**Rear brake caliper with built-in parking brake**

**Who needs it and why**
- Makers of mid-size passenger cars want one rear disc brake caliper that serves both the pedal and a cable-operated parking brake.
- This is the left-hand unit: 200,000 a year.

**Braking**
- Pedal: at least 10 kN of clamping force at 10 MPa. The car's hydraulics reach 16 MPa, with DOT 4 fluid.
- Parking: at least 10 kN from a cable pull of 700 N, within 45 mm of cable travel.
- A locked wheel drags each pad with up to 5 kN.
- Both brakes must follow 18 mm of total pad and disc wear without manual adjustment.
- After release, total clearance at the disc is at most 0.3 mm, without lasting drag.
- No audible moan at low speed.

**Fit**
- Disc: solid, 268 mm across, 10 mm thick.
- Mounting: behind the axle and level with it, by two M12 bolts, 116 mm apart, on a line 82 mm from the axle. The wheel support's face is 34.4 mm inboard of the disc's mid-plane.
- Wheel: stay within 190 mm of the axle, including the hose connection at the caliper.
- From the disc's mid-plane, stay within 55 mm outboard and 170 mm inboard, with new and worn pads.
- Supply the brake hose to SAE J1401. The car's pipe connects by M10 x 1.

**Mass and cost**
- At most 4.5 kg with pads and hose.
- At most 40 euros ex works.

**Environment and service**
- Road salt, splash and stones; -40 to 120 °C at the seals.
- Pads can be changed without opening the hydraulic circuit.
- Air can be bled with ordinary workshop tools.

The designer's answer:

**What the loads ask for**

At 10 MPa, 10 kN needs 1,000 mm² of piston, or 35.7 mm across. I choose a 38 mm bore with a 37.95 mm piston: 1,131 mm² x 10 MPa = 11.3 kN. At 16 MPa the same piston gives 18.1 kN, and that load sizes the housing. Pad drag, 5 kN on each pad, must go to the wheel support without loading the cylinder.

**One cylinder that slides, or two that stand still**

A fixed caliper has a cylinder on each side of the disc. Outboard, the 55 mm limit less half the disc and a 14.5 mm pad leaves 35 mm, which a cylinder with its wear travel, seal, boot and floor would fill. It also needs a second finished bore, and a parking mechanism on one side would push against a disc that nothing supports on the other.

I therefore use one inboard piston in a housing that slides on two pins. The reaction draws the outer pad in through two fingers. One bore and one parking mechanism also serve the cost target.

**Getting over the disc**

The bridge clears the disc's rim by 5.5 mm. It has two ribs, each about 23 mm wide and 24 mm deep, with a window between them. Their middle lies about 32 mm from the piston axis, so 18.1 kN bends them with 580 N m. That gives about 130 MPa in bending and 16 MPa in tension. The inside corners see more, so they get radii of 7.5 and 12 mm.

Aluminium would save mass. Its lower stiffness asks for deeper ribs, for which the wheel has room, but the 40 euro target decides for sand-cast ductile iron. The gap between the fingers is 50 mm wide, so the tool for the 48 mm boot seat can enter from the open side.

**Keeping drag off the pins**

A separate ductile iron carrier bolts to the wheel support and straddles the disc. The ears of the pad plates slide in its seats, over stainless clips 0.4 mm thick, and deliver the drag there.

The pins are 150 mm apart. The guide pin is 9.9 mm in a 10 mm bore and locates the housing. The second is 9.5 mm and runs on a rubber bush, so small errors in the pin centres do not jam the slide. With 10 mm of outboard wear, 29 mm of pin is still in its bore.

**Turning cable pull into clamping force**

The lever's hook sits at a radius of 52 mm, so 700 N gives 36.4 N m at mid-swing and about 34 N m at the ends, where the cable pulls less squarely. A 40° swing uses 52 x 0.698 = 36 mm of cable and gives 1.3 mm of stroke, a lead of 11.7 mm per turn.

A plain screw of that lead is the simple choice. At 9.5 mm radius and a friction coefficient of 0.1, screw and thrust face need about 3.9 N mm per newton: 36.4 N m gives 9.3 kN before the return spring and shaft seal take their share. That falls short.

Three 8 mm balls between opposed ramps, with a needle thrust bearing behind the shaft, replace sliding with rolling. Without friction they would give 2π x 36.4 / 0.0117 = 19.5 kN at mid-swing and about 18.3 kN at the ends, so 10 kN needs an efficiency of about 0.55, and a little more to stretch the return spring. Shaft and follower are case-hardened 16MnCr5 with ground ramps. Two keys stop the follower from turning, so it can only advance.

**Following the wear inside the piston**

An adjuster screw links follower and piston. Set end to end, screw and piston would add about 45 mm and put the lever's stud 179 mm inboard with worn pads, over the limit. The screw therefore sits inside the hollow piston.

The thread has about 0.3 mm of lash, more than the 0.2 mm running clearance, so a normal stroke adjusts nothing. After a longer stroke the piston's cone leaves the screw's head. An 80 N wave spring then spins the screw out along its 12 mm lead until the cone seats again.

The screw's 7.96 mm nose sits in a vented pocket. At high pressure the fluid presses the cone shut, so stretch of the housing is not mistaken for wear.

The steep lead, 23° at the thread's middle, lets a light spring turn the screw, but the cone must then stop parking load from unwinding it. At a friction coefficient of 0.1, a cone at 30° to its axis resists with 2.5 N mm per newton against the thread's 1.4. At 0.06 it has only 1.5 against 1.6, and would slip and let a parked car roll. The cone therefore stands at 20°: 0.06 x 12.4 / sin 20° = 2.2 N mm exceeds the thread's 1.6. It bears between 11.9 and 13 mm radius, which keeps its seat 0.4 mm clear of the bearing behind the screw's head. The cone's hold in brake fluid is to be tested.

**Sealing, retracting and bleeding**

An EPDM ring of rectangular section, squeezed 13%, seals the piston. It leans into a 0.5 mm chamfer under pressure and draws the piston back on release. EPDM suits DOT 4 fluid. A cored channel along the bore's upper side leads air to a bleed screw.

The hose port faces the rim, 148 mm from the axle. The remaining 42 mm is too little for a straight crimped end and the hose's bend, so the hose leaves sideways from a banjo block. A cast ledge stops the block from turning.

**Quieting the housing**

An iron mass of about 0.2 kg on a rubber bush stands on one ear as a tuned damper. Its stem is also the bolt that clamps that ear, which saves a fastener.

**Processes at 200,000 a year**

- Housing, carrier and damper mass are sand cast, then machined and painted. They need draft, rounded edges and stock on fitting faces.
- Pins, piston, shaft, follower, adjuster, damper stem and hydraulic screws start as cold-headed blanks. Grooves and fine fits follow by rolling, turning or grinding.
- Lever, bracket, pad plates, clips, shims and spring cage are stamped, which spreads die cost over the volume.
- Linings are hot pressed onto their plates. Boots, rubber bushes and the piston seal are moulded EPDM. The ball cage is injection moulded in glass-filled nylon, and the inner and return springs are coiled from wire.
- Hose, bearings, balls, circlips, O-rings, copper rings, shaft bush and standard fasteners are bought, so their seats follow catalogue sizes.

**Order of assembly**

1. Fit the shaft bush and O-ring; pass washer, bearing and shaft in through the bore.
2. Add ball cage, balls, follower, inner spring and spring cage; close with the circlip.
3. Fit stop pin, bracket, lever boot, lever and return spring.
4. Load the piston with its adjuster; fit the seal, wind the piston in and press in its boot.
5. Fit the bleed screw and cap.
6. Put clips, boots, greased pins and pads on the carrier.
7. Lower the housing over the pads; tighten flange bolt and damper stem.
8. Connect the hose, then test for leaks and stroke.

**Check against the brief**

- Pedal force: met, 11.3 kN at 10 MPa against 10 kN.
- 16 MPa: not met as drawn, for want of margin. Estimated peaks of about 280 MPa in the bridge corners leave little below the iron's 320 MPa yield, and no room for a much higher overpressure. The ribs must grow deeper towards the wheel rim, by an amount still to be worked out, at some cost in mass, and the housing must then be tested.
- Parking force: to be tested. The 0.3 mm of lash includes the running clearance, so about 1 mm of the 1.3 mm stroke remains for stretch; what housing, pads and ramps take up at 10 kN must still be worked out.
- Cable travel: met, 36 mm of the 45 mm allowed.
- Pad drag of 5 kN: not met as drawn. With worn pads, one carrier seat corner is estimated to pass yield locally. Clip and pad ear leave no room for a larger radius, so it needs more iron behind it, sized by a new stress sum and then tested.
- Wear: the travel is there, 20 mm at the piston with over 12 mm of thread engaged. Whether the 80 N spring always turns the screw against its O-ring is to be tested.
- Clearance: 0.2 mm intended; to be tested with the seal.
- Moan: to be tested on the car.
- Disc and mounting: met, with M12 threads in the carrier 116 mm apart, on a line 82 mm from the axle, and their face 34.4 mm inboard of the disc's mid-plane. The 10 mm disc runs in a 15 mm slot.
- Wheel room: met, about 168 mm from the axle at the damper, limit 190 mm.
- Outboard room: met, about 46 mm with the housing pushed fully out, limit 55 mm.
- Inboard room: met, 152 mm with worn pads, limit 170 mm.
- Hose: met, a bought SAE J1401 assembly with an M10 x 1 end. It is drawn lying loose; on the car its route must clear the disc.
- Mass: missed, estimated at 4.7 kg. The bridge and carrier sections are kept for strength. The excess, with what stronger ribs and seat corner add, must come off lightly loaded iron; failing that, the buyer must choose between extra mass and a dearer aluminium housing.
- Cost: not costed. The single cylinder, iron castings, stampings and headed blanks serve it, but parts, machining and assembly must be priced against the 40 euros before release.
- Salt, stones and temperature: coatings and EPDM chosen; to be tested.
- Pad change: met. Two fasteners free the housing with its hose connected.
- Bleeding: met, with a 10 mm spanner and a tube.

The lining is bound with phenolic resin (bakelite). Plain resin is not a friction material, so its fibres and fillers must be settled by friction and fade tests before any road use.

The model that follows still has the present ribs and seat corner, and the excess mass. All three hold up its release.

design.py (build123d, millimetres) builds the pieces and their assembly, and ends with product, the parts list, where each made piece names the folder of its shop programs. Its other words: bodies: what moves as one, the first standing still; joins: how the copies of a body hold; joints: a tree, each at 0 in the pose drawn; flexible: thin and springy; stops: copies that meet at the end of a range; couples: gears, screws, belts and cables; followers: pushed along until they touch; springs: their two ends; order: each copy with the way it comes from, and how far; show: about six seconds of the product at work; stands: false if it is held, hung or bolted down; mounted: what a wall, door or bench holds; planet: wheels on a carrier; pushed: stays until it is moved on; bends: pressed aside as the other moves; part_of: the larger machine; yearly: how many are made in a year; spec: the ratings, loads, sizes and flows of such a product. Part 1 of 2:

FILE: design.py
"""Left rear floating brake caliper with a ball-ramp parking brake. The bore is the z axis."""
import functools
import math

from build123d import *


# Disc and pads
DISC_Y, DISC_R, DISC_T = 116, 134, 10  # axle and solid disc 268 x 10
RUNNING = 0.2  # clearance at the disc
PAD_DRAG = 5000  # newtons on each pad when the wheel locks
FINGER_Z = 25
SHIM_T, PLATE_T, LINING_T = 0.5, 5, 9
PAD_T = SHIM_T + PLATE_T + LINING_T
PAD_GAP = DISC_T + RUNNING
PISTON_Z = FINGER_Z + 2 * PAD_T + PAD_GAP
DISC_Z = (FINGER_Z + PISTON_Z) / 2
PEG_Y, PEG_D, PEG_H = 8.5, 5, 2.5  # keeps the piston from turning
SPIGOTS, SPIGOT_HOLE = [(-28, 3.5), (28, 3.5)], 16  # the lining fills these holes of the plate
PLATE_HALF = [(0, -21.5, 130), (43, -11.5, 8), (50, -1.6, 2.5), (64.6, -1.6, 2.5), (64.6, 10.1, 2.5), (46, 10.1, 2.5), (40, 28, 5), (0, 18.5, 97)]
SHIM_HALF = [(0, -20, 125), (41, -10.5, 6), (45, 4, 6), (38, 25, 4), (0, 17.5, 97)]
LINING_HALF = [(0, -20.4, 130), (42, -10.6, 5), (45, 4, 10), (38.5, 26.5, 4), (0, 17.5, 98)]

# Housing
PIN_X, PIN_Y = 75, -8  # the casting parts in the plane of the pins
DRAFT, STOCK = 2, 1.5
EAR_D, EAR_Z, EAR_TOP, EAR_HOLE = 22, 114, 126, 8.5
MOUTH_Z, TOP_Z, NECK_D, NECK_TOP = 82, 148, 26, 156
BRIDGE_R, FINGER_GAP = DISC_R + 5.5, 50
FINGER_ROOT_R, MOUTH_ROOT_R = 7.5, 12  # inside corners of the bridge
RIB_FRONT, FINGER_TIP = -44, 18  # depth of the ribs and finger length
BORE_D, BORE_TOP = 38, 124.8
CHAMBER_D, CHAMBER_TOP = 32, 143
SHAFT_D, SHAFT_HOLE, SHAFT_BUSH_D, SHAFT_BUSH_L = 15, 15.1, 17, 8  # wrapped bush ISO 3547
BOOT_SEAT_D, BOOT_SEAT_TOP = 48, 85
SEAL_GROOVE = (43.6, 88, 4.2)  # diameter, lower edge, width
ROLLBACK = 0.5  # the seal flexes into this chamfer and draws the piston back
RING_GROOVE = (40, 120.7, 1.6)  # DIN 472 38 x 1.5
ORING_GROOVE = (18.3, CHAMBER_TOP + SHAFT_BUSH_L, 2.7)  # O-ring 15 x 2
KEY_W, KEY_R = 7, 18.5
KEY_RELIEF, KEY_RELIEF_Y = (30, 130, 2.5), 4.2  # the keyways run out into these two recesses
CHANNEL_X, CHANNEL_R, CHANNEL_Z = -15, 5, 114  # leads air past cage, circlip and piston to the bleeder
INLET = Plane((0, -32, 138), x_dir=(1, 0, 0), z_dir=(0, -1, 0))  # M10 x 1 banjo port
INLET_Y, INLET_THREAD, INLET_DEPTH, INLET_PASSAGE, PASSAGE_D = INLET.origin.Y, 12, 13.6, 18, 3
BLEED_ANGLE = 35
BLEED = Plane((-37.5, PIN_Y, 131), x_dir=(0, 1, 0), z_dir=Vector(-1, 0, 0).rotate(Axis.Y, BLEED_ANGLE))
BLEED_DEPTH, BLEED_THREAD, BLEED_PASSAGE = 13, 10, 29  # M8
SPOT_D = 18
BLOCK, BLOCK_T, HOSE_ANGLE = 17.5, 9, 157  # the hose's banjo block
LEDGE_AT, LEDGE_EDGE, SEAT_EDGE = BLOCK / 2 + 0.3, 15, -16  # from the inlet: the ledge that keeps the block from turning, and the far side of its seat
BAR_Z, BAR_FACE, BAR_HOLE, BAR_DEPTH = 12, -38, 8.5, 7
BRACKET_BOLTS, BOLT_THREAD, BOLT_DRILL = [(-2, 26), (13, 26)], 9.5, 11.5  # M6
STOP_R, STOP_ANGLE, STOP_D, STOP_HOLE, STOP_L, STOP_DEPTH = 23, 124, 6, 5.97, 30, 15
WEB_HALF = [(PIN_X, EAR_TOP - 0.3), (PIN_X, EAR_Z + 0.3), (56, EAR_Z + 0.3, 12), (45.5, 101, 20), (39, 78, 4)]
RIB = [(21.5, 1, 7), (45.5, -1, 16), (45.5, 82, 25), (36, 116, 5), (21.5, 116, 5)]
RIB_SIDE = [(-16, -1), (RIB_FRONT, 6, 16), (RIB_FRONT, 82, 25), (-11, 119), (-4, 119), (9, 90, 20), (9, 70, 10), (FINGER_TIP, 50, 10), (FINGER_TIP, 13, 6), (-2, -1)]
BARREL = [(0, 73), (28, 73), (28, 95, 3), (26, 98, 3), (26, 121, 12), (18, 138), (0, 138)]
NECK_HALF = [(21, -21, 12), (21.5, PIN_Y), (20.5, 21, 19)]
INLET_SIDE = [(0, 90), (-29, 90), (-29, 116, 6), (INLET_Y - STOCK, 124, 6), (INLET_Y - STOCK, 160), (0, 160)]
SEAT_SIDE = [(-9, 110), (12, 110), (33, 136, 6), (33, 160), (-9, 160)]

# Carrier
SLOT_H, LEG_TOP, LEG_BOTTOM = 15, 74, 18
SEAT_X, GROOVE_X, GROOVE_Y, LEDGE_Y, LEDGE_R = 60, 65.4, -2, 11.5, 4  # pad seats
SEATS_HALF = [(SEAT_X, -18), (SEAT_X, GROOVE_Y), (GROOVE_X, GROOVE_Y, 1.5), (GROOVE_X, LEDGE_Y, LEDGE_R)]
TOWER_D, TOWER_TOP, NOSE_D, NOSE_TOP = 20, 83, 15.5, 91
NOSE_GROOVE = (13.5, TOWER_TOP, 3)
PIN_BORE, PIN_BORE_DEPTH = 10, 43
MOUNT_X, MOUNT_Y, MOUNT_Z, MOUNT_D = 58, 34, 79, 12  # two M12 to the wheel support
LEG_HALF = [(47.5, 22, 6), (47.5, 9.5, 3), (58, 9.5, 2), (58, -15, 3), (78, -15, 3), (84, -6, 8)]
BEAM_HALF = [(40, 32, 8), *LEG_HALF, (91, 22, 15), (72, 43, 14)]
TIE_HALF = [(41, 31, 8), *LEG_HALF, (87.5, 8, 8), (72, 15, 20), (51, 38, 15)]
TOE_HALF = [(90, 60), (90, 40), (76, 31.5, 6), (70, 21.5, 6), (59, LEG_BOTTOM, 15)]
SLOT_HALF = [(63, -24, 2), (63, -6, 2), (82, 7, 10), (95, 7, 3), (95, 76, 6)]

# Guide pins
PIN_D, PIN_L, PIN_AF, PIN_HEAD, PIN_NECK_D, PIN_NECK = 9.9, 62, 18, 6.5, 14.5, 21
PIN_GROOVE = (12.9, -10, 3.5)  # takes the boot's bead
PIN_FLATS, LOCK_PIN_D = 9.3, 9.5  # two flats vent the guide pin's bore; the lock pin rides on its bush alone
BUSH_GROOVE = (7, -57, 12)
PIN_THREAD, PIN_DRILL = 15, 17.5  # M8
FLOAT_BACK = EAR_Z - PIN_NECK - NOSE_TOP

# Ball ramp
BALL_D, BALL_R, BALLS, BALL_GAP, BALL_CAGE_D = 8, 9.5, 3, 2, 30.4
SWING, LIFT, RAMP_ARC = 40, 1.3, 28
RAMP_LEAD = LIFT * 360 / SWING
NEEDLE_T, RACE_T = 2, 1  # AXK 1528 and AS 1528 behind the head, AXK 1226 and AS 1226 in the piston
HEAD_D, HEAD_T, FLANGE_T = 28, 6, 7
BALL_Z = CHAMBER_TOP - RACE_T - NEEDLE_T - HEAD_T - BALL_GAP / 2
SHAFT_Z, FOLLOWER_Z = BALL_Z + BALL_GAP / 2, BALL_Z - BALL_GAP / 2
SHAFT_PLAY, STUD_D, STUD_L = 0.04, 8, 7.5  # M8 for the lever's nut
TEETH, SERRATION_R, FLUTE_D, TOOTH_GRIP = 4 * BALLS, 7, 2.5, 0.02  # four teeth to a ramp, so the lever meets its stop however the balls seat
SLEEVE_D, SLEEVE_BORE, NUT_L = 15, 10.5, 22
CAGE_T, CAGE_D, CAGE_H, CAGE_FLANGE, CAGE_HOLE, CAGE_VENT, CAGE_VENT_Z = 1, 26, 18.5, 37.6, 15.6, 4, -7
BORE_CLIP_T = 1.5
CAGE_Z = RING_GROOVE[1] + BORE_CLIP_T + CAGE_T  # it lies on the circlip, and is pushed back to the bore's end to let that in
INNER_SPRING = dict(wire=2.4, outer=20.8, active_coils=3.5, free_length=33)

# Piston and adjuster, inside
PISTON_D, PISTON_L, PISTON_BORE, CROWN = 37.95, 55, 28, 15
WIND_BACK = RING_GROOVE[1] - PISTON_Z - PISTON_L  # reserve beyond new pads, until the skirt meets the bore's circlip
NOSE_BORE, NOSE_DEPTH, NOSE_END = 8, 7, 10  # a blind seat for the adjuster's nose
VENT_D, VENT_Z = 2, 9.3  # it breathes under the boot
FACE_SLOT = (6, 3)  # width, depth
BOOT_GROOVE = (34, 4.5, 3)
CLIP_GROOVE = (29.4, 25.3, 1.3)  # DIN 472 28 x 1.2
NOSE_RING, NOSE_PLAY = (5.5, 11.2, 2.1), 0.04  # O-ring 5.5 x 1.5; it is soft, so that the adjuster spins, and the close fit keeps it from extruding
CONE_R, CONE_ANGLE = 11.6, 20  # the clutch: its friction is 2.6 times what the thread unwinds with
WAVE_T = 0.5
CONE_TOP, WAVE_H, COLLAR_TOP, SCREW_FROM, SCREW_TOP = 20, 1.4, 26, 36.5, 66
SCREW_D, NUT_BORE, THREAD_DEPTH, LEAD, STARTS = 10, 8.1, 1.05, 12, 4
THREAD_GAP, THREAD_ANGLE = 1.35, 30  # width of a groove's floor; between its flanks
PITCH = LEAD / STARTS
SLEEVE_L = FOLLOWER_Z - PISTON_Z - COLLAR_TOP - WIND_BACK - 1  # the collar never tightens on the sleeve

# Lever, bracket and return spring
SHEET_T, SHEET_R = 4, 4
LEVER_Z, HOOK_ANGLE, ARM_R, ARM_DIP, TAB_ANGLE, TAB_R = 157.5, 42, 35, 20, 225, 17
CABLE_ANGLE, CABLE_SEAT, POST_AT, LIP_AT = 153, (-27, 70), (-36, 46), (-33, 24)
CABLE_PULL, CABLE_ARM = 700, 52  # newtons; radius of the hook
RETURN_SPRING, RETURN_STRETCH = dict(wire=2, outer=11.5, active_coils=22), 9  # stretched so far at rest

# Damper
STEM_L, STEM_D, COLLAR_Z, STEM_TOP = 25, 12, 23.5, 56.5
SPIGOT_D, SPIGOT_L, SPIGOT_GROOVE = 8, 4, (7.6, STEM_TOP + 2, 0.9)  # for a washer and a circlip DIN 471 8 x 0.8
STEM_AF, STEM_HEX = 12, (2.5, 6.5)  # across flats; lower edge, height
MASS_Z, MASS_H, MASS_D, MASS_BORE, RIM_Z = 27, 25, 46.5, 22, 12.5

# Hose
HOSE_D, HOSE_BORE = 10.5, 3.2
FERRULE_FROM, CRIMP_AT, FERRULE_TO = 23, 35.5, 44
HOSE_ROUTE = [(-61, -34, 162), (-79, -18, 163), (-91, 10, 153), (-88, 42, 134), (-63, 80, 100), (-30, 115, 66), (25, 148, 22), (85, 146, 6.5), (124, 99, 7), (149, 30, 10.5)]
SLEEVE_WAY, HOSE_TAIL = Vector(0.55, -0.83, 0).normalized(), 100

UP = (Align.CENTER, Align.CENTER, Align.MIN)
PARTING = Plane.XZ.offset(-PIN_Y)


def polar(radius, angle):
    return radius * math.cos(math.radians(angle)), radius * math.sin(math.radians(angle))


def both_sides(half):
    return half + [(-x, *rest) for x, *rest in reversed(half) if x]


def outline(points):
    """A polygon; a third number rounds that corner."""
    with BuildSketch() as flat:
        Polygon(*[p[:2] for p in points], align=None)
        for x, y, *radius in points:
            if radius:
                fillet(flat.vertices().sort_by_distance((x, y, 0))[0], *radius)
    return flat.sketch


def turned(profile):
    """A body of revolution about z from (radius, height) corners."""
    with BuildPart() as body:
        with BuildSketch(Plane.XZ):
            add(outline(profile))
        revolve(axis=Axis.Z)
    return body.part


def ring(outer, inner, start, height):
    return turned([(inner / 2, start), (outer / 2, start), (outer / 2, start + height), (inner / 2, start + height)])


def prism(plane, points):
    with BuildPart() as body:
        with BuildSketch(plane):
            add(outline(points))
        extrude(amount=100, both=True)
    return body.part


def boss(plane, points, *ends, draft=DRAFT, within=None):
    """A cast lump: an outline drawn from the parting plane with draft; each end is (reach, edge radius)."""
    with BuildPart() as lump:
        for reach, radius in ends:
            with BuildPart() as half:
                extrude(plane * outline(points).face(), amount=abs(reach), dir=plane.z_dir * reach, taper=draft)
                if within:
                    add(within, mode=Mode.INTERSECT)
                rim = [e for e in half.edges() if all(abs(plane.to_local_coords(v.center()).Z) > 0.01 for v in e.vertices())]
                fillet(rim, radius)
    return lump.part


def folded(thickness, base, flanges):
    """Sheet metal. A flange is (parent, root, heading, angle, inner radius, outline); its outline starts and ends at the bend."""
    planes = [Plane.XY]
    with BuildPart() as sheet:
        extrude(outline(base), amount=thickness, dir=(0, 0, 1))
        for parent, at, heading, angle, radius, points in flanges:
            root = Plane(planes[parent].location * Location((*at, 0), (0, 0, heading)))
            hinge = Axis(root.from_local_coords((0, 0, thickness + radius if angle > 0 else -radius)), root.y_dir * -angle)
            corners = [root.from_local_coords((0, y, z)) for y, z in ((points[0][1], 0), (points[-1][1], 0), (points[-1][1], thickness), (points[0][1], thickness))]
            revolve(Face(Wire.make_polygon(corners)), hinge, abs(angle))
            planes.append(Plane((root * Face.make_rect(1, 1)).rotate(hinge, abs(angle)).location))
            extrude(planes[-1] * outline(points).face(), amount=thickness, dir=planes[-1].z_dir)
    return sheet.part


def drilled(plane, *steps, point=118):
    """A hole down from a face, as (diameter, depth) steps; the last ends in the drill's point."""
    profile, top = [(0, 3)], 3
    for d, depth in steps:
        profile += [(d / 2, top), (d / 2, top := -depth)]
    return plane.location * turned(profile + [(0, top - d / 2 / math.tan(math.radians(point / 2)))])


def turn(points, angle):
    """Corners turned about the origin."""
    return [(*tuple(Vector(x, y).rotate(Axis.Z, angle))[:2], *rest) for x, y, *rest in points]


@functools.cache
def housing_blank():
    """The outside of the casting, with its machining stock."""
    rib = boss(PARTING, RIB, (PIN_Y - RIB_FRONT + 2, 4), (-28, 4), within=prism(Plane.YZ, RIB_SIDE))
    ear = Pos(PIN_X, PIN_Y, (EAR_Z + EAR_TOP) / 2) * Cylinder(EAR_D / 2, EAR_TOP - EAR_Z + 4)
    with BuildPart() as bridge:
        add(boss(PARTING, both_sides(WEB_HALF), (9, 3), (-9, 3)))
        for lump, radius in [
            (rib, 4), (rib.mirror(Plane.YZ), 4), (ear, 2), (ear.mirror(Plane.YZ), 2),
            (boss(PARTING, both_sides([(33, 7, 5), (33, 25.5, 5)]), (21, 4), (-6, 3)), 4),  # cross bar
            (boss(PARTING, [(0, -2.5, 6), (13, 11, 5), (7, 20, 5), (-7, 20, 5), (-13, 11, 5)], (PIN_Y - BAR_FACE, 2.5), (-3, 2)), 4),  # its eye
            (boss(PARTING, both_sides([(19, 13, 5), (19, 24.5, 5)]), (30, 2), within=ring(72, 0, 0, 40)), 3),  # its bow
            (boss(PARTING, [(14.5, 56, 5), (30, 56, 5), (30, 69, 5), (14.5, 69, 5)], (25, 3), (-5, 3)), 3),  # lug in the window
        ]:
            add(lump)
            fillet(bridge.edges(Select.NEW), radius)
    with BuildSketch(Plane.XY.offset(110)) as plan:
        add(outline(both_sides(NECK_HALF)))
    neck = extrude(plan.sketch, TOP_Z + STOCK - 110)
    with BuildPart() as body:
        add(boss(PARTING, both_sides([(36, 80, 4), (36, EAR_TOP - 0.5, 4)]), (8.8, 3), (-8.8, 3)))  # roots of the arms
        for lump, radius in [
            (turned(BARREL), 3), (neck, 2.5),
            (boss(PARTING, both_sides([(10, 100, 8), (11.5, TOP_Z, 10)]), (26, 2), within=prism(Plane.YZ, INLET_SIDE)), 3),  # inlet
            (boss(PARTING, [(10, 133, 4), (29.5, 133, 6), (29.5, TOP_Z - 0.5, 4), (10, TOP_Z - 0.5, 4)], (7, 3), (-14, 3)), 1.5),  # side lug
        ]:
            add(lump)
            fillet(body.edges(Select.NEW), radius)
        add(boss(PARTING, both_sides([(20, 126, 6), (20, TOP_Z + 3, 4)]), (-42, 3), within=prism(Plane.YZ, SEAT_SIDE)))  # seat of the bracket
        add(boss(PARTING, both_sides([(15.5, 140, 3), (15.5, NECK_TOP + 2, 3)]), (7.5, 2), (-23.5, 2)))  # stock for the neck
        add(boss(PARTING, [(-13, 118, 2.8), (-6.5, 118, 2.8), (-6.5, 131, 2.8), (-13, 131, 2.8)], (29, 1.5)))  # lug below the hose block
        ledge = turn([(-13, LEDGE_AT - 2, 2.5), (9, LEDGE_AT - 2, 2.5), (9, LEDGE_EDGE, 2.5), (-13, LEDGE_EDGE, 2.5)], HOSE_ANGLE)
        add(boss(PARTING.shift_origin((0, PIN_Y, INLET.origin.Z)), ledge, (31.5, 1.2), draft=1))
        add(bridge.part)
        add(boss(PARTING, [(-61, 115, 4.5), (-41, 113, 4.5), (-41, 125, 4.5), (-61, 125, 4.5)], (12, 2.5)))  # clamping pad on the left arm
        with Locations(BLEED.offset(-22)):
            Cone(11, 7.5, 22 + STOCK, align=UP)
    return body.part


def pad_room(stock=0):
    """The room for pads and disc under the bridge, and the gap between the fingers."""
    face, relief, root = FINGER_Z + stock, FINGER_Z - 1.5, BRIDGE_R - FINGER_ROOT_R
    with BuildPart() as room:
        with Locations((0, DISC_Y)):
            add(turned([(0, face), (root - 3 - stock, face), (root - 1, relief), (BRIDGE_R, relief, FINGER_ROOT_R), (BRIDGE_R, MOUTH_Z, MOUTH_ROOT_R), (0, MOUTH_Z)]))
        add(ring(59, 0, MOUTH_Z - 10, 10))
        with BuildSketch(Plane.XY.offset(-15)):
            with Locations((0, 30)):
                SlotCenterToCenter(60, FINGER_GAP, rotation=90)
        extrude(amount=FINGER_Z + 20)
    return room.part


def air_channel():
    """Cored along the side of the bore that is highest on the car."""
    return Pos(CHANNEL_X, PIN_Y) * turned([(0, CHANNEL_Z), (CHANNEL_R, CHANNEL_Z, 3), (CHANNEL_R, BORE_TOP + 1, 2), (0, BORE_TOP + 1)])


def make_housing():
    top = Plane.XY.offset(TOP_Z)
    with BuildPart() as housing:
        add(housing_blank())
        add([pad_room(), air_channel()], mode=Mode.SUBTRACT)
        with BuildPart(mode=Mode.SUBTRACT):  # machined faces
            add(ring(100, NECK_D, TOP_Z, 20))
            add(ring(100, 0, NECK_TOP, 20))
            for x in (-PIN_X, PIN_X):
                with Locations((x, PIN_Y, EAR_TOP + 5), (x, PIN_Y, EAR_Z - 5)):
                    Box(EAR_D + 6, 30, 10)
            with Locations(BLEED):
                Cylinder(SPOT_D / 2, 10, align=UP)
            with Locations(INLET.location * Rot(Z=HOSE_ANGLE) * Pos(Y=(LEDGE_AT + SEAT_EDGE) / 2)):
                Box(40, LEDGE_AT - SEAT_EDGE, 10, align=UP)
        with BuildPart(mode=Mode.SUBTRACT):  # bore and its grooves
            add(drilled(Plane((0, 0, 0), z_dir=(0, 0, -1)).offset(-MOUTH_Z), (BOOT_SEAT_D, BOOT_SEAT_TOP - MOUTH_Z), (BORE_D, BORE_TOP - MOUTH_Z), (CHAMBER_D, CHAMBER_TOP - MOUTH_Z), (SHAFT_HOLE, 80)))
            add(ring(SHAFT_BUSH_D, 0, CHAMBER_TOP, SHAFT_BUSH_L))
            for d, start, width in (SEAL_GROOVE, RING_GROOVE, ORING_GROOVE):
                add(ring(d, 0, start, width))
            with Locations((0, 0, SEAL_GROOVE[1] - ROLLBACK)):
                Cone(BORE_D / 2, BORE_D / 2 + ROLLBACK, ROLLBACK, align=UP)
            with Locations((0, 0, BORE_TOP)):
                Box(KEY_W, 2 * KEY_R, KEY_RELIEF[1] - BORE_TOP, align=UP)
            with Locations((0, -KEY_RELIEF_Y), (0, KEY_RELIEF_Y)):
                add(ring(KEY_RELIEF[0], 0, *KEY_RELIEF[1:]))
        with BuildPart(mode=Mode.SUBTRACT):  # holes
            add(drilled(INLET, (10, INLET_THREAD), (9, INLET_DEPTH)))
            add(drilled(INLET, (PASSAGE_D, INLET_PASSAGE)))
            add(drilled(BLEED, (8, BLEED_THREAD), (6.8, BLEED_DEPTH)))
            add(drilled(BLEED, (PASSAGE_D, BLEED_PASSAGE)))
            add(drilled(Plane((0, BAR_FACE, BAR_Z), z_dir=(0, -1, 0)), (BAR_HOLE, BAR_DEPTH)))
            with Locations(*BRACKET_BOLTS):
                add(drilled(top, (6, BOLT_THREAD), (5, BOLT_DRILL)))
            with Locations(polar(STOP_R, STOP_ANGLE)):
                add(drilled(top, (STOP_HOLE, STOP_DEPTH), (STOP_D - 0.2, STOP_DEPTH + 1)))
            with Locations((-PIN_X, PIN_Y), (PIN_X, PIN_Y)):
                add(ring(EAR_HOLE, 0, EAR_Z, EAR_TOP - EAR_Z))
    return housing.part

@functools.cache
def carrier_blank():
    """The outside of the casting, with its machining stock."""
    middle = Plane.XY.offset(DISC_Z)
    toe = prism(Plane.XZ, both_sides(TOE_HALF))
    with BuildPart() as body:
        add(boss(middle, both_sides(BEAM_HALF), (LEG_TOP - DISC_Z, 2), draft=1.5))
        add(boss(middle, both_sides(TIE_HALF), (LEG_BOTTOM - DISC_Z - 1, 1.5), draft=1.5, within=toe))
        with Locations((-MOUNT_X, MOUNT_Y), (MOUNT_X, MOUNT_Y)):
            add(turned([(0, DISC_Z), (15, DISC_Z), (14, MOUNT_Z + STOCK), (0, MOUNT_Z + STOCK)]))
        with Locations((-PIN_X, PIN_Y), (PIN_X, PIN_Y)):
            add(turned([(0, 31), (4, 31, 4), (TOWER_D / 2 - 0.1, 36, 4), (TOWER_D / 2 + 0.1, DISC_Z), (TOWER_D / 2 - 0.9, NOSE_TOP + STOCK), (0, NOSE_TOP + STOCK)]))
    return body.part

def disc_slot():
    middle = Plane.XY.offset(DISC_Z)
    with BuildPart() as room:
        add(boss(middle, both_sides(SLOT_HALF), (SLOT_H / 2, 1.8), (-SLOT_H / 2, 1.8)))
        add(boss(middle, both_sides([(93, 21, 4), (93, 50, 4)]), (-17, 3), draft=5))  # the tie bar lies lower
        add(boss(middle, both_sides([(41, 24, 6), (41, 70, 6)]), (20, 5), draft=5))  # the beam is thinner between the bolts
    return room.part


def make_carrier():
    with BuildPart() as carrier:
        add(carrier_blank())
        add(disc_slot(), mode=Mode.SUBTRACT)
        add(prism(Plane.XY, both_sides(SEATS_HALF)), mode=Mode.SUBTRACT)
        with BuildPart(mode=Mode.SUBTRACT):
            with Locations((-PIN_X, PIN_Y), (PIN_X, PIN_Y)):
                add(ring(30, NOSE_D, TOWER_TOP, 15))
                add(ring(30, 0, NOSE_TOP, 5))
                add(ring(30, *NOSE_GROOVE))
                add(drilled(Plane.XY.offset(NOSE_TOP), (PIN_BORE, PIN_BORE_DEPTH - 1), (PIN_BORE - 0.2, PIN_BORE_DEPTH)))
            with Locations((-MOUNT_X, MOUNT_Y), (MOUNT_X, MOUNT_Y)):
                add(ring(32, 0, MOUNT_Z, 5))
                add(ring(MOUNT_D, 0, DISC_Z, MOUNT_Z - DISC_Z))
    return carrier.part


def make_pad_plate():
    with BuildPart() as plate:
        with BuildSketch():
            add(outline(both_sides(PLATE_HALF)))
            with Locations(*SPIGOTS):
                Circle(SPIGOT_HOLE / 2, mode=Mode.SUBTRACT)
        extrude(amount=PLATE_T)
        with Locations((0, PEG_Y)):
            add(ring(PEG_D, 0, PLATE_T, PEG_H))
            add(ring(PEG_D, 0, 0, PEG_H), mode=Mode.SUBTRACT)
    return plate.part


def make_lining():
    with BuildPart() as lining:
        with BuildSketch():
            add(outline(both_sides(LINING_HALF)))
        extrude(amount=-LINING_T, taper=2)
        add(prism(Plane.XZ, both_sides([(50, 1), (50, -4), (36, -LINING_T)])), mode=Mode.INTERSECT)  # chamfered ends
        with Locations((0, PEG_Y)):
            add(ring(PEG_D, 0, 0, PEG_H))
        with Locations(*SPIGOTS):
            Cylinder(SPIGOT_HOLE / 2, PLATE_T, align=UP)
    return lining.part


def make_pad_shim():
    with BuildPart() as shim:
        with BuildSketch():
            add(outline(both_sides(SHIM_HALF)))
            with Locations((0, PEG_Y)):
                Circle(PEG_D / 2 + 0.5, mode=Mode.SUBTRACT)
        extrude(amount=SHIM_T)
    return shim.part


# The clip lies on its front strip: x runs toward the axle, y along the bore, z into the seat. Legs and tabs
CLIP_T, CLIP_R, CLIP_END, CLIP_FRONT = 0.4, 1.6, 26.5, -14
CLIP_BEND, CLIP_FROM, CLIP_W = CLIP_R + CLIP_T, SLOT_H / 2, CLIP_END - SLOT_H / 2
CLIP_X = SEAT_X - CLIP_BEND - CLIP_T
CLIP_WALL, CLIP_FLOOR = GROOVE_X - SEAT_X - CLIP_R, LEDGE_Y - GROOVE_Y - CLIP_BEND - LEDGE_R + 0.2  # sprung into the groove
CLIP_NOTCH, CLIP_PRESET = -9, 3  # the legs are bent so many degrees further than they sit
CLIP_LEG, CLIP_LEAD_IN = 12.5, 6  # each leg narrows so much on the side where the pad goes in, and the ear rides up that edge
CLIP_BASE = [(x, y, *r) for y, x, *r in both_sides([(CLIP_END, CLIP_FRONT, 1), (CLIP_END, GROOVE_Y - CLIP_R), (CLIP_FROM, GROOVE_Y - CLIP_R), (CLIP_FROM, CLIP_NOTCH)])]


def leaf(length, width, tip=()):
    return [(0, -width / 2), (length, -width / 2, *tip), (length, width / 2, *tip), (0, width / 2)]


def clip_leg(side):
    low, high = sorted((-side * CLIP_W / 2, side * (CLIP_W / 2 - CLIP_LEAD_IN)))
    return [(0, -CLIP_W / 2), (CLIP_LEG, low, 1), (CLIP_LEG, high, 1), (0, CLIP_W / 2)]


CLIP_FLANGES = [flange for first, side in ((1, 1), (5, -1)) for flange in [
    (0, (GROOVE_Y - CLIP_R, side * (CLIP_FROM + CLIP_W / 2)), 0, 90, CLIP_R, leaf(CLIP_WALL, CLIP_W)),
    (first, (CLIP_WALL, 0), 0, -90, CLIP_R, leaf(CLIP_FLOOR, CLIP_W)),
    (first + 1, (CLIP_FLOOR, 0), 0, -96.5, LEDGE_R - CLIP_T, clip_leg(side)),  # presses on the pad's ear
    (0, (CLIP_NOTCH, side * (SLOT_H / 2 - 1.7)), 0, 90, CLIP_R, leaf(2.9, 2, [0.5])),  # locks in the disc slot, beyond the disc's rim
]]


def make_pad_clip():
    return folded(CLIP_T, CLIP_BASE, CLIP_FLANGES)


def hexagon(across, start, height):
    with BuildPart() as body:
        with BuildSketch(Plane.XY.offset(start)):
            RegularPolygon(across / 2, 6, major_radius=False)
        extrude(amount=height)
    return body.part


def slide_pin(d):
    with BuildPart() as pin:
        add(hexagon(PIN_AF, -PIN_HEAD, PIN_HEAD))
        add(turned([(0, -PIN_HEAD), (PIN_NECK_D / 2, -PIN_HEAD), (PIN_NECK_D / 2, -PIN_NECK, 0.5), (d / 2, -PIN_NECK), (d / 2, 1 - PIN_L), (d / 2 - 1, -PIN_L), (0, -PIN_L)]))
        add(ring(20, *PIN_GROOVE), mode=Mode.SUBTRACT)
        add(drilled(Plane.XY, (8, PIN_THREAD), (6.8, PIN_DRILL)), mode=Mode.SUBTRACT)
    return pin.part


def make_guide_pin():
    with BuildPart() as pin:
        add(slide_pin(PIN_D))
        with BuildSketch(Plane.XY.offset(-PIN_L)):
            Circle(PIN_D)
            Rectangle(2 * PIN_D, PIN_FLATS, mode=Mode.SUBTRACT)
        extrude(amount=PIN_L - PIN_NECK, mode=Mode.SUBTRACT)
    return pin.part


def make_lock_pin():
    with BuildPart() as pin:
        add(slide_pin(LOCK_PIN_D))
        add(ring(20, *BUSH_GROOVE), mode=Mode.SUBTRACT)
    return pin.part


def make_pin_bush():
    d, length = BUSH_GROOVE[0], BUSH_GROOVE[2] - 0.5
    with BuildPart() as bush:
        add(turned([(d / 2 - 0.15, 0), (4.7, 0), (5.15, 1.5), (5.15, length - 1.5), (4.7, length), (d / 2 - 0.15, length)]))
        with PolarLocations(5.3, 8):
            Cylinder(1.1, length, align=UP, mode=Mode.SUBTRACT)  # the ribs bulge into these flutes, which also vent the blind bore
    return bush.part


FOLDS, FOLD_FROM, FOLD_PITCH = 3, 9.8, 2.7
PIN_BOOT_H = EAR_Z - PIN_HEAD - TOWER_TOP
FOLD_LINE = [(11.9 if k % 2 else 9.1, FOLD_FROM + k * FOLD_PITCH / 2) for k in range(2 * FOLDS + 1)]
PIN_BOOT_INSIDE = [(6.1, PIN_BOOT_H), (6.1, PIN_BOOT_H - 3.4), (7.9, PIN_BOOT_H - 3.4), *[(r - 1.6, z, 0.2) for r, z in reversed(FOLD_LINE)], (7.55, 7.9), (7.55, 2.9), (6.4, 2.9), (6.4, 0)]


def make_pin_boot():
    return turned([(10.3, 0, 0.5), (10.8, 2, 0.4), (10, 2.8), (10.7, 3.5, 0.5), (10.7, FOLD_FROM - 0.7, 0.5), *[(r + 0.3, z, 0.4) if k % 2 else (r, z) for k, (r, z) in enumerate(FOLD_LINE)],
                   (10.7, FOLD_LINE[-1][1] + 0.7, 0.5), (10.7, PIN_BOOT_H, 1), *PIN_BOOT_INSIDE])


def on_cone(r):
    return r, CROWN + (r - CONE_R) / math.tan(math.radians(CONE_ANGLE))


PISTON_INSIDE = [(PISTON_BORE / 2, PISTON_L), on_cone(PISTON_BORE / 2), on_cone(CONE_R), (NOSE_BORE / 2 + 0.4, CROWN), (NOSE_BORE / 2, CROWN - 1)]


def make_piston():
    width, depth = FACE_SLOT
    with BuildPart() as piston:
        add(turned([(0, 0), (PISTON_D / 2 - 0.5, 0), (PISTON_D / 2, 0.5), (PISTON_D / 2, PISTON_L - 1.5), (PISTON_D / 2 - 0.6, PISTON_L), *PISTON_INSIDE, (0, CROWN - 1)]))
        add(drilled(Plane.XY.offset(CROWN), (NOSE_BORE, NOSE_DEPTH), (NOSE_BORE - 0.2, NOSE_DEPTH + 0.5), point=140), mode=Mode.SUBTRACT)
        with Locations(Plane.YZ.shift_origin((0, 0, VENT_Z))):
            Cylinder(VENT_D / 2, PISTON_D, align=UP, mode=Mode.SUBTRACT)
        add(ring(50, *BOOT_GROOVE), mode=Mode.SUBTRACT)
        add(ring(CLIP_GROOVE[0], 0, *CLIP_GROOVE[1:]), mode=Mode.SUBTRACT)
        with PolarLocations(0, 2, angular_range=180):
            Box(50, width, depth, align=UP, mode=Mode.SUBTRACT)  # for the pad's peg and the winding tool
    return piston.part


def make_piston_seal():
    return ring(SEAL_GROOVE[0], PISTON_D - 0.85, 0, 3)


# Under its outer fold the boot has a rolled one, which pays out as the pads wear
BOOT_RING_D, BOOT_RING_T, BOOT_RING_L, BOOT_END = 46, 0.6, 3, 2.9  # a moulded-in steel ring squeezes the rim in its seat
PISTON_BOOT_INSIDE = [(BOOT_RING_D / 2 - BOOT_RING_T, BOOT_END), (BOOT_RING_D / 2 - BOOT_RING_T, -2.4, 2), (24.1, -7.5, 0.4), (21.75, -7.5, 0.3), (21.75, 1, 1.2), (19.15, 1, 1.2), (19.15, -10.4), (16.4, -10.4), (16.4, -13.2)]
PISTON_BOOT_UNDER = [(20.15, -13.2), (20.15, 0, 0.25), (20.75, 0, 0.25), (20.75, -8.5)]


def make_boot_ring():
    return ring(BOOT_RING_D, BOOT_RING_D - 2 * BOOT_RING_T, BOOT_END - BOOT_RING_L, BOOT_RING_L)


def make_piston_boot():  # a shallow waist, for walls of 1 mm
    rim = BOOT_SEAT_D / 2 + 0.2
    with BuildPart() as boot:
        add(turned([*PISTON_BOOT_UNDER, (25.5, -8.5, 1.2), (23.4, -2.2, 1), (23.4, -1.2), (25, -1.2, 0.5), (25, 0), (rim, 0), (rim, BOOT_END - 0.6), (rim - 0.3, BOOT_END), *PISTON_BOOT_INSIDE]))
        add(make_boot_ring(), mode=Mode.SUBTRACT)
    return boot.part


def ramps():
    """The ball tracks in a face at z = 0, deep at the start and rising anticlockwise."""
    with BuildLine() as path:
        Helix(RAMP_LEAD, RAMP_LEAD * RAMP_ARC / 360, BALL_R, center=(0, 0, BALL_GAP / 2))
    start, end = (Plane(path.line @ t, z_dir=path.line % t) for t in (0, 1))
    with BuildPart() as track:
        with BuildSketch(start):
            Circle(BALL_D / 2)
        sweep(path=path.line, is_frenet=True)
        for plane, way in ((start, -1), (end, 1)):
            add(plane.location * Solid.make_sphere(BALL_D / 2, Plane(z_dir=(0, 0, way), origin=(0, 0, 0)), 0, 90))
    return [Rot(Z=k * 360 / BALLS) * track.part for k in range(BALLS)]


SHAFT_R, SHAFT_SEAT, SERRATION_H = (SHAFT_D - SHAFT_PLAY) / 2, LEVER_Z - SHAFT_Z, SHEET_T - 0.3
STUD_Z = SHAFT_SEAT + SERRATION_H
STUD_NECK = [(4.1, STUD_Z), (3.6, STUD_Z + 0.5), (3.6, STUD_Z + 1)]
SHAFT_RELIEF = [(SHAFT_R - 0.3, HEAD_T, 0.5), (SHAFT_R - 0.3, HEAD_T + 1.2), (SHAFT_R, HEAD_T + 2)]


def serration(less=0):
    with BuildSketch() as teeth:
        Circle(SERRATION_R - less)
        with PolarLocations(SERRATION_R, TEETH):
            Circle(FLUTE_D / 2 + less, mode=Mode.SUBTRACT)
    return teeth.sketch


def make_operating_shaft():
    stud, tip = STUD_D / 2, STUD_Z + STUD_L
    with BuildPart() as shaft:
        add(turned([(0, 0), (HEAD_D / 2, 0, 0.3), (HEAD_D / 2, HEAD_T, 0.3), *SHAFT_RELIEF, (SHAFT_R, SHAFT_SEAT - 1.5), (SHAFT_R - 0.4, SHAFT_SEAT),
                    (STUD_NECK[0][0], SHAFT_SEAT), *STUD_NECK, (stud, STUD_Z + 1.5), (stud, tip - 0.8), (stud - 0.8, tip), (0, tip)]))
        with BuildSketch(Plane.XY.offset(SHAFT_SEAT)):
            add(serration())
        extrude(amount=SERRATION_H)
        add([Rot(X=180) * track for track in ramps()], mode=Mode.SUBTRACT)
    return shaft.part


def make_ball_cage():
    with BuildPart() as cage:
        with BuildSketch():
            Circle(BALL_CAGE_D / 2)
            Circle(3.8, mode=Mode.SUBTRACT)
            with PolarLocations(BALL_R, BALLS):
                Circle(BALL_D / 2 + 0.1, mode=Mode.SUBTRACT)
        extrude(amount=0.8, both=True)
    return cage.part


def thread_grooves(floor, mouth, first, length):
    """The grooves of the adjuster's thread, between two radii; the middle of the lowest begins at height first, on +x."""
    narrow = THREAD_GAP / 2
    wide = narrow + abs(mouth - floor) * math.tan(math.radians(THREAD_ANGLE / 2))
    with BuildPart() as groove:
        with BuildSketch(Plane.XZ):
            add(outline([(floor, first - narrow), (mouth, first - wide), (mouth, first + wide), (floor, first + narrow)]))
        sweep(path=Edge.make_helix(LEAD, LEAD, floor, center=(0, 0, first)), is_frenet=True)
    return [Pos(Z=k * PITCH) * groove.part for k in range(round(length / PITCH))]


SCREW_FIRST = SCREW_FROM - LEAD
NUT_FIRST = SCREW_FIRST - 3.5 * PITCH - 0.11 + PISTON_Z - FOLLOWER_Z  # the lash lies on the side that lets the piston advance
NUT_MOUTH = [(0, 1.3 - SLEEVE_L), (3.95, 1.3 - SLEEVE_L), (SLEEVE_BORE / 2, -SLEEVE_L)]


def follower_plan():
    with BuildSketch() as plan:
        Circle(HEAD_D / 2)
        RectangleRounded(KEY_W - 0.15, 2 * KEY_R - 0.3, 0.5)
        fillet(plan.vertices().filter_by(lambda v: abs(Vector(v).length - HEAD_D / 2) < 0.01 and abs(v.Y) > 1), 2.6)
    return plan.sketch


def make_ramp_follower():
    with BuildPart() as follower:
        extrude(follower_plan(), amount=-FLANGE_T)
        add(turned([*NUT_MOUTH, (SLEEVE_D / 2, -SLEEVE_L, 0.5), (SLEEVE_D / 2, -FLANGE_T, 0.5), (SLEEVE_D / 2 + 1, -FLANGE_T), (0, 1 - FLANGE_T)]))
        add(drilled(Plane.XY, (SLEEVE_BORE, SLEEVE_L - NUT_L)), mode=Mode.SUBTRACT)
        add(drilled(Plane.XY, (NUT_BORE, SLEEVE_L + 1)), mode=Mode.SUBTRACT)
        add(ramps(), mode=Mode.SUBTRACT)
        for groove in thread_grooves(NUT_BORE / 2 + THREAD_DEPTH, NUT_BORE / 2 - 0.2, NUT_FIRST, NUT_L + 2 * LEAD):
            add(groove, mode=Mode.SUBTRACT)
    return follower.part


NOSE_R, NECK_R = (NOSE_BORE - NOSE_PLAY) / 2, 3.9
ADJUSTER_HEAD = [(0, NOSE_END), (NOSE_R - 0.5, NOSE_END), (NOSE_R, NOSE_END + 0.5), (NOSE_R, on_cone(CONE_R + 0.3)[1]), on_cone(CONE_R + 0.3), on_cone(13), (13, CONE_TOP), (5.95, CONE_TOP), (5.95, COLLAR_TOP)]
ADJUSTER_SCREW = [(NECK_R, SCREW_FROM), (SCREW_D / 2, SCREW_FROM + 1.1), (SCREW_D / 2, SCREW_TOP - 1.1), (NECK_R, SCREW_TOP)]


def make_adjuster():
    with BuildPart() as screw:
        add(turned([(0, COLLAR_TOP), (NECK_R, COLLAR_TOP), *ADJUSTER_SCREW, (0, SCREW_TOP)]))
        for groove in thread_grooves(SCREW_D / 2 - THREAD_DEPTH, SCREW_D / 2 + 0.2, SCREW_FIRST, SCREW_TOP - SCREW_FIRST + PITCH):
            add(groove, mode=Mode.SUBTRACT)
        add(turned([*ADJUSTER_HEAD, (0, COLLAR_TOP)]))
        add(ring(12, *NOSE_RING), mode=Mode.SUBTRACT)
    return screw.part


def cage_profile(offset, rim):
    """A face of the drawn cup, from the axis to the rim: offset 0 is the inside."""
    r = CAGE_D / 2 - CAGE_T + offset
    return [(0, CAGE_T - CAGE_H - offset), (r, CAGE_T - CAGE_H - offset, 2 + offset), (r, -offset, 3 - offset), (rim, -offset)]


def make_spring_cage():
    with BuildPart() as cage:
        add(turned(cage_profile(0, CAGE_FLANGE / 2) + cage_profile(CAGE_T, CAGE_FLANGE / 2)[::-1]))
        add(ring(CAGE_HOLE, 0, -CAGE_H, CAGE_T), mode=Mode.SUBTRACT)
        with Locations(Plane.YZ.shift_origin((0, 0, CAGE_VENT_Z))):
            Cylinder(CAGE_VENT / 2, 2 * CAGE_D, mode=Mode.SUBTRACT)  # lets the fluid through
    return cage.part


INNER_SPRING_Z = CAGE_Z - CAGE_H + CAGE_T
INNER_SPRING_L = FOLLOWER_Z - FLANGE_T - INNER_SPRING_Z


def make_inner_spring():
    return ring(INNER_SPRING["outer"], INNER_SPRING["outer"] - 2 * INNER_SPRING["wire"], 0, INNER_SPRING_L)


LEVER_BASE = [
    *turn([(ARM_R - 1.5, -7.5, 5), (ARM_R, -7.5), (ARM_R, 7.5), (ARM_R - 3, 7.5, 6)], HOOK_ANGLE),
    *turn([(27.5, -STOP_D / 2, 2), (17, -STOP_D / 2, 2)], STOP_ANGLE - SWING),  # meets the stop pin at full stroke
    *turn([(17, STOP_D / 2, 2), (28, STOP_D / 2, 2)], STOP_ANGLE),  # rests on it
    (*polar(29, 157), 3), (*polar(16, 174), 4),
    *turn([(13, -5, 2), (TAB_R, -5), (TAB_R, -0.5), (15.5, -0.5, 1), (15, 5, 2)], TAB_ANGLE),
    (*polar(17.5, 275), 12), (*polar(17.5, 320), 15), (*polar(17.5, 5), 10)]
LEVER_FLANGES = [
    (0, polar(ARM_R, HOOK_ANGLE), HOOK_ANGLE, -ARM_DIP, SHEET_R, [(0, -7.5), (7, -6), (7, 6), (0, 7.5)]),
    (1, (7, 0), 0, 90 + ARM_DIP / 2, SHEET_R, [(0, -6), (4.1, -5), (4.1, 5), (0, 6)]),  # the hook has a short flat between two bends
    (2, (4.1, 0), 0, 90 + ARM_DIP / 2, SHEET_R, [(0, -5), (11, -5, 2), (11, -16, 2.5), (18, -16, 2.5), (18, 5, 4), (0, 5)]),  # takes the cable's eye
    (0, polar(TAB_R, TAB_ANGLE), TAB_ANGLE, 90, SHEET_R, [(0, -5), (8, -5, 2), (8, 4, 1.5), (4.3, 4, 1.5), (4.3, -0.5, 1), (0, -0.5)])]  # takes the spring


def make_parking_lever():
    with BuildPart() as lever:
        add(folded(SHEET_T, LEVER_BASE, LEVER_FLANGES))
        extrude(serration(less=TOOTH_GRIP), amount=SHEET_T, dir=(0, 0, 1), mode=Mode.SUBTRACT)
    return lever.part


def make_lever_boot():
    top, skirt, lip = LEVER_Z - 0.2 - NECK_TOP, TOP_Z + SHEET_T - NECK_TOP, SHAFT_D / 2 - 0.4  # the lip wipes the shaft
    return turned([(NECK_D / 2 - 0.65, skirt), (15, skirt), (15, top, 0.5), (lip, top), (lip, 0), (NECK_D / 2 - 0.65, 0)])


BRACKET_BASE = [
    (-20.5, -20.5, 13), (23, -20.5, 13), (23, 36, 6), (6, 47, 15),
    *[(CABLE_SEAT[0] + x, CABLE_SEAT[1] + y, *r) for x, y, *r in turn([(-12, -13, 10), (0, -13), (0, 13), (-5, 13, 3.5)], CABLE_ANGLE)],
    *[(POST_AT[0] + x, POST_AT[1] + y, *r) for x, y, *r in [(5, 5, 2), (0, 5), (0, -5), (6, -5, 2)]],
    (-30, 36.5, 2), (-41, 36.5, 2), (-41, LIP_AT[1]), (-25, LIP_AT[1]), (-25, 28, 2), (-20.5, 28, 2)]

BRACKET_FLANGES = [
    (0, CABLE_SEAT, CABLE_ANGLE, 90, SHEET_R, [(0, -13), (19, -13, 3), (19, -5, 2), (4.2, -5, 4.9), (4.2, 5, 4.9), (19, 5, 2), (19, 13, 3), (0, 13)]),  # fork for the cable's sleeve
    (0, POST_AT, 180, 90, SHEET_R, [(0, -5), (9, -5, 1.5), (9, 0.5, 1), (13, 0.5, 1), (13, -4, 1.5), (17, -4, 1.5), (17, 5, 2), (0, 5)]),  # takes the spring
    (0, LIP_AT, -90, -90, SHEET_R, leaf(5, 16, [4]))]  # lip below the spring
BRACKET_HOLES = [((0, 0), NECK_D + 0.3), (polar(STOP_R, STOP_ANGLE), STOP_D + 0.3), *[(at, 6.6) for at in BRACKET_BOLTS]]


def make_cable_bracket():
    with BuildPart() as bracket:
        add(folded(SHEET_T, BRACKET_BASE, BRACKET_FLANGES))
        for at, d in BRACKET_HOLES:
            with Locations(at):
                Cylinder(d / 2, SHEET_T, align=UP, mode=Mode.SUBTRACT)
    return bracket.part

SPRING_TAB = Vector(*turn([(TAB_R + SHEET_R + SHEET_T / 2, -2.75)], TAB_ANGLE)[0], LEVER_Z + SHEET_T + SHEET_R + 2.3)
SPRING_POST = Vector(POST_AT[0] - SHEET_R - SHEET_T / 2, POST_AT[1] - 2.75, TOP_Z + SHEET_T + SHEET_R + 11)
SPRING_WAY = (SPRING_POST - SPRING_TAB).normalized()
HOOK_SEAT = 4.8  # from a neck's middle to the hook's crown
RETURN_SPRING_L = (SPRING_POST - SPRING_TAB).length + 2 * HOOK_SEAT


def make_return_spring():
    wire, outer = RETURN_SPRING["wire"], RETURN_SPRING["outer"]
    r = (outer - wire) / 2
    with BuildPart() as spring:
        with BuildLine(Plane.XZ) as hook:
            Line((r, outer + 1), (r, outer / 2))
            CenterArc((0, outer / 2), r, 0, -200)
        with BuildSketch(Plane.XY.offset(outer + 1)):
            with Locations((r, 0)):
                Circle(wire / 2 - 0.01)
        sweep(path=hook.line)
        mirror(about=Plane.XY.offset(RETURN_SPRING_L / 2))
        add(ring(outer, outer - 2 * wire, outer, RETURN_SPRING_L - 2 * outer))
    return spring.part


STEM = [(0, -STEM_L), (3.2, -STEM_L), (4, 0.8 - STEM_L), (4, 0), (8.5, 0), (8.5, STEM_HEX[0]), (6.9, STEM_HEX[0]), (6.9, sum(STEM_HEX)), (STEM_D / 2, sum(STEM_HEX)),
        (STEM_D / 2, 14, 12), (7.6, 20), (9.25, 20), (9.25, COLLAR_Z), (STEM_D / 2, COLLAR_Z), (STEM_D / 2, STEM_TOP),
        (SPIGOT_D / 2, STEM_TOP), (SPIGOT_D / 2, STEM_TOP + SPIGOT_L), (0, STEM_TOP + SPIGOT_L)]


def make_damper_stem():
    with BuildPart() as stem:
        add(turned(STEM))
        add(ring(STEM_D, *SPIGOT_GROOVE), mode=Mode.SUBTRACT)
        with BuildSketch(Plane.XY.offset(STEM_HEX[0])):
            Circle(10)
            RegularPolygon(STEM_AF / 2, 6, major_radius=False, rotation=30, mode=Mode.SUBTRACT)
        extrude(amount=STEM_HEX[1], mode=Mode.SUBTRACT)
    return stem.part


def make_damper_bush():
    top, seat = STEM_TOP - COLLAR_Z, MASS_Z - COLLAR_Z
    return turned([(STEM_D / 2 - 0.25, 0), (14, 0, 1.5), (14, seat), (MASS_BORE / 2 + 0.15, seat), (MASS_BORE / 2 + 0.15, top, 1), (STEM_D / 2 - 0.25, top)])


def damper_blank():
    with BuildPart() as mass:
        add(turned([(0, 0), (19, 0, 1.5), (19.5, RIM_Z - 1.7, 1), (MASS_D / 2 - 0.1, RIM_Z - 1.7, 0.8), (MASS_D / 2, RIM_Z), (MASS_D / 2 - 0.1, RIM_Z + 1.7, 0.5), (21.8, RIM_Z + 1.7, 0.5), (21.3, MASS_H, 1), (0, MASS_H)]))
        with PolarLocations(17, 2):
            add(turned([(0, -0.5), (5.7, -0.5, 1.5), (6.1, RIM_Z), (0, RIM_Z)]))
        with PolarLocations(16, 4):
            add(turned([(0, RIM_Z), (7.1, RIM_Z), (6.7, MASS_H + 0.5, 1), (0, MASS_H + 0.5)]))
    return mass.part


def make_damper_mass():
    with BuildPart() as mass:
        add(damper_blank())
        Cylinder(MASS_BORE / 2, 3 * MASS_H, mode=Mode.SUBTRACT)
    return mass.part


BLEED_SEAT = BLEED_DEPTH + (6.8 - PASSAGE_D) / 2 / math.tan(math.radians(59))
BLEED_TIP = [(0, -BLEED_SEAT - 0.5), (1, -BLEED_SEAT - 0.5), (2.8, 1.3 - BLEED_SEAT), (2.8, -8.7)]
BLEED_HEX, BLEED_TOP, BLEED_CROSS, NIPPLE_GROOVE = (10, 2.5, 5.5), 18, -10.6, (5.6, 9.5, 3)
BLEED_NIPPLE = [(3.5, sum(BLEED_HEX[1:])), (3.5, BLEED_TOP - 1.5), (2.6, BLEED_TOP), (0, BLEED_TOP)]


def make_bleed_screw():
    with BuildPart() as screw:
        add(turned(BLEED_TIP + [(4, -8), (4, BLEED_HEX[1])] + BLEED_NIPPLE))
        add(hexagon(*BLEED_HEX))
        add(ring(8, *NIPPLE_GROOVE), mode=Mode.SUBTRACT)
        add(drilled(Plane.XY.offset(BLEED_TOP), (PASSAGE_D, BLEED_TOP - BLEED_CROSS + 0.5)), mode=Mode.SUBTRACT)
        with Locations(Plane.YZ.shift_origin((0, 0, BLEED_CROSS))):
            Cylinder(1, 10, mode=Mode.SUBTRACT)
    return screw.part


BLEED_CAP_INSIDE = [(0, 8.6), (2.7, 8.6), (3.55, 7.1), (3.55, 2.9), (2.75, 2.9), (2.75, 0)]


def make_bleed_cap():
    ribs = [p for z in (0, 2.8, 5.6) for p in ((5.4, z), (6.3, z + 0.3, 0.5), (6.3, z + 1.7, 0.5), (5.4, z + 2))]
    return turned(ribs + [(5.2, 10.5, 2), (0, 10.5), *BLEED_CAP_INSIDE])


BANJO_L, BANJO_NECK, BANJO_FLANGE, BANJO_AF, BANJO_HEAD = 21.5, 9, 17.5, 11, 7.5
BANJO_BORE, BANJO_DEPTH, BANJO_CROSS = 4, 17.5, -1 - BLOCK_T / 2
BANJO = [(0, -BANJO_L), (4.4, -BANJO_L), (5, 0.6 - BANJO_L), (5, -BANJO_NECK), (4.68, -BANJO_NECK), (4.68, 0), (BANJO_FLANGE / 2, 0), (BANJO_FLANGE / 2, 1.4), (6.4, 2.4), (0, 2.4)]
BANJO_DISH = [(0, BANJO_HEAD - 1), (3.7, BANJO_HEAD - 1), (4.5, BANJO_HEAD)]


def make_banjo_bolt():
    with BuildPart() as bolt:
        add(turned(BANJO))
        add(hexagon(BANJO_AF, 2.4, BANJO_HEAD - 2.4))
        add(turned(BANJO_DISH + [(0, BANJO_HEAD)]), mode=Mode.SUBTRACT)
        add(drilled(Plane((0, 0, -BANJO_L), z_dir=(0, 0, -1)), (BANJO_BORE, BANJO_DEPTH)), mode=Mode.SUBTRACT)
        with Locations(Plane.YZ.shift_origin((0, 0, BANJO_CROSS))):
            Cylinder(PASSAGE_D / 2, 12, mode=Mode.SUBTRACT)
    return bolt.part


# The hose is bought complete; its banjo lies about the middle of the block, with x along the neck
HOSE_AT = INLET.offset(1 + BLOCK_T / 2).location * Rot(Z=HOSE_ANGLE)
SLEEVE_AT = Plane(HOSE_ROUTE[-1], z_dir=SLEEVE_WAY)


def make_hose_banjo():
    neck = [(HOSE_BORE / 2, 8), (3.6, 8), (3.6, FERRULE_FROM), (7.3, FERRULE_FROM, 2.5), (7.3, 32, 2), (6.1, 34, 1), (7.2, 36.5, 2), (6, 40, 1), (6, 42.5), (6.6, FERRULE_TO), (HOSE_D / 2, FERRULE_TO), (HOSE_D / 2, 27), (HOSE_BORE / 2, 27)]
    with BuildPart() as banjo:
        with BuildSketch():
            RectangleRounded(BLOCK, BLOCK, 2)
        extrude(amount=BLOCK_T / 2 - 0.8, both=True)
        Cylinder(7.5, BLOCK_T)
        add(Rot(Y=90) * turned(neck))
        with Locations(Plane.YZ.offset(CRIMP_AT)), PolarLocations(7.3, 8):
            Box(2.4, 2, 4, mode=Mode.SUBTRACT)  # marks of the crimping jaws
        Cylinder(5.1, BLOCK_T, mode=Mode.SUBTRACT)
        Cylinder(6.7, 4, mode=Mode.SUBTRACT)
        add(drilled(Plane.YZ.offset(10), (HOSE_BORE, 5)), mode=Mode.SUBTRACT)
    return banjo.part


def make_hose():
    ferrule = Plane(HOSE_AT * Pos(X=FERRULE_TO) * Rot(Y=90))
    with BuildPart() as hose:
        with BuildLine() as route:
            Spline(ferrule.origin, *HOSE_ROUTE, tangents=(ferrule.z_dir, SLEEVE_WAY), tangent_scalars=(1, 1))
        for d, mode in ((HOSE_D, Mode.ADD), (HOSE_BORE, Mode.SUBTRACT)):
            with BuildSketch(ferrule):
                Circle(d / 2)
            sweep(path=route.line, mode=mode)
        add(ferrule.location * ring(HOSE_D, HOSE_BORE, 27 - FERRULE_TO, FERRULE_TO - 27))
        add(SLEEVE_AT.location * ring(HOSE_D, HOSE_BORE, 0, HOSE_TAIL))
    return hose.part


def make_hose_sleeve():
    return turned([(HOSE_D / 2, 0), (10.5, 0, 1.5), (10.5, 24, 1.5), (HOSE_D / 2, 24)])


def make_hose_end():  # M10 x 1 for the brake pipe's nut
    with BuildPart() as end:
        add(ring(14.5, HOSE_D, -17, 17))
        add(hexagon(17, 0, 16))
        add(drilled(Plane.XY.offset(16), (10, 11), (HOSE_BORE, 17)), mode=Mode.SUBTRACT)
    return end.part
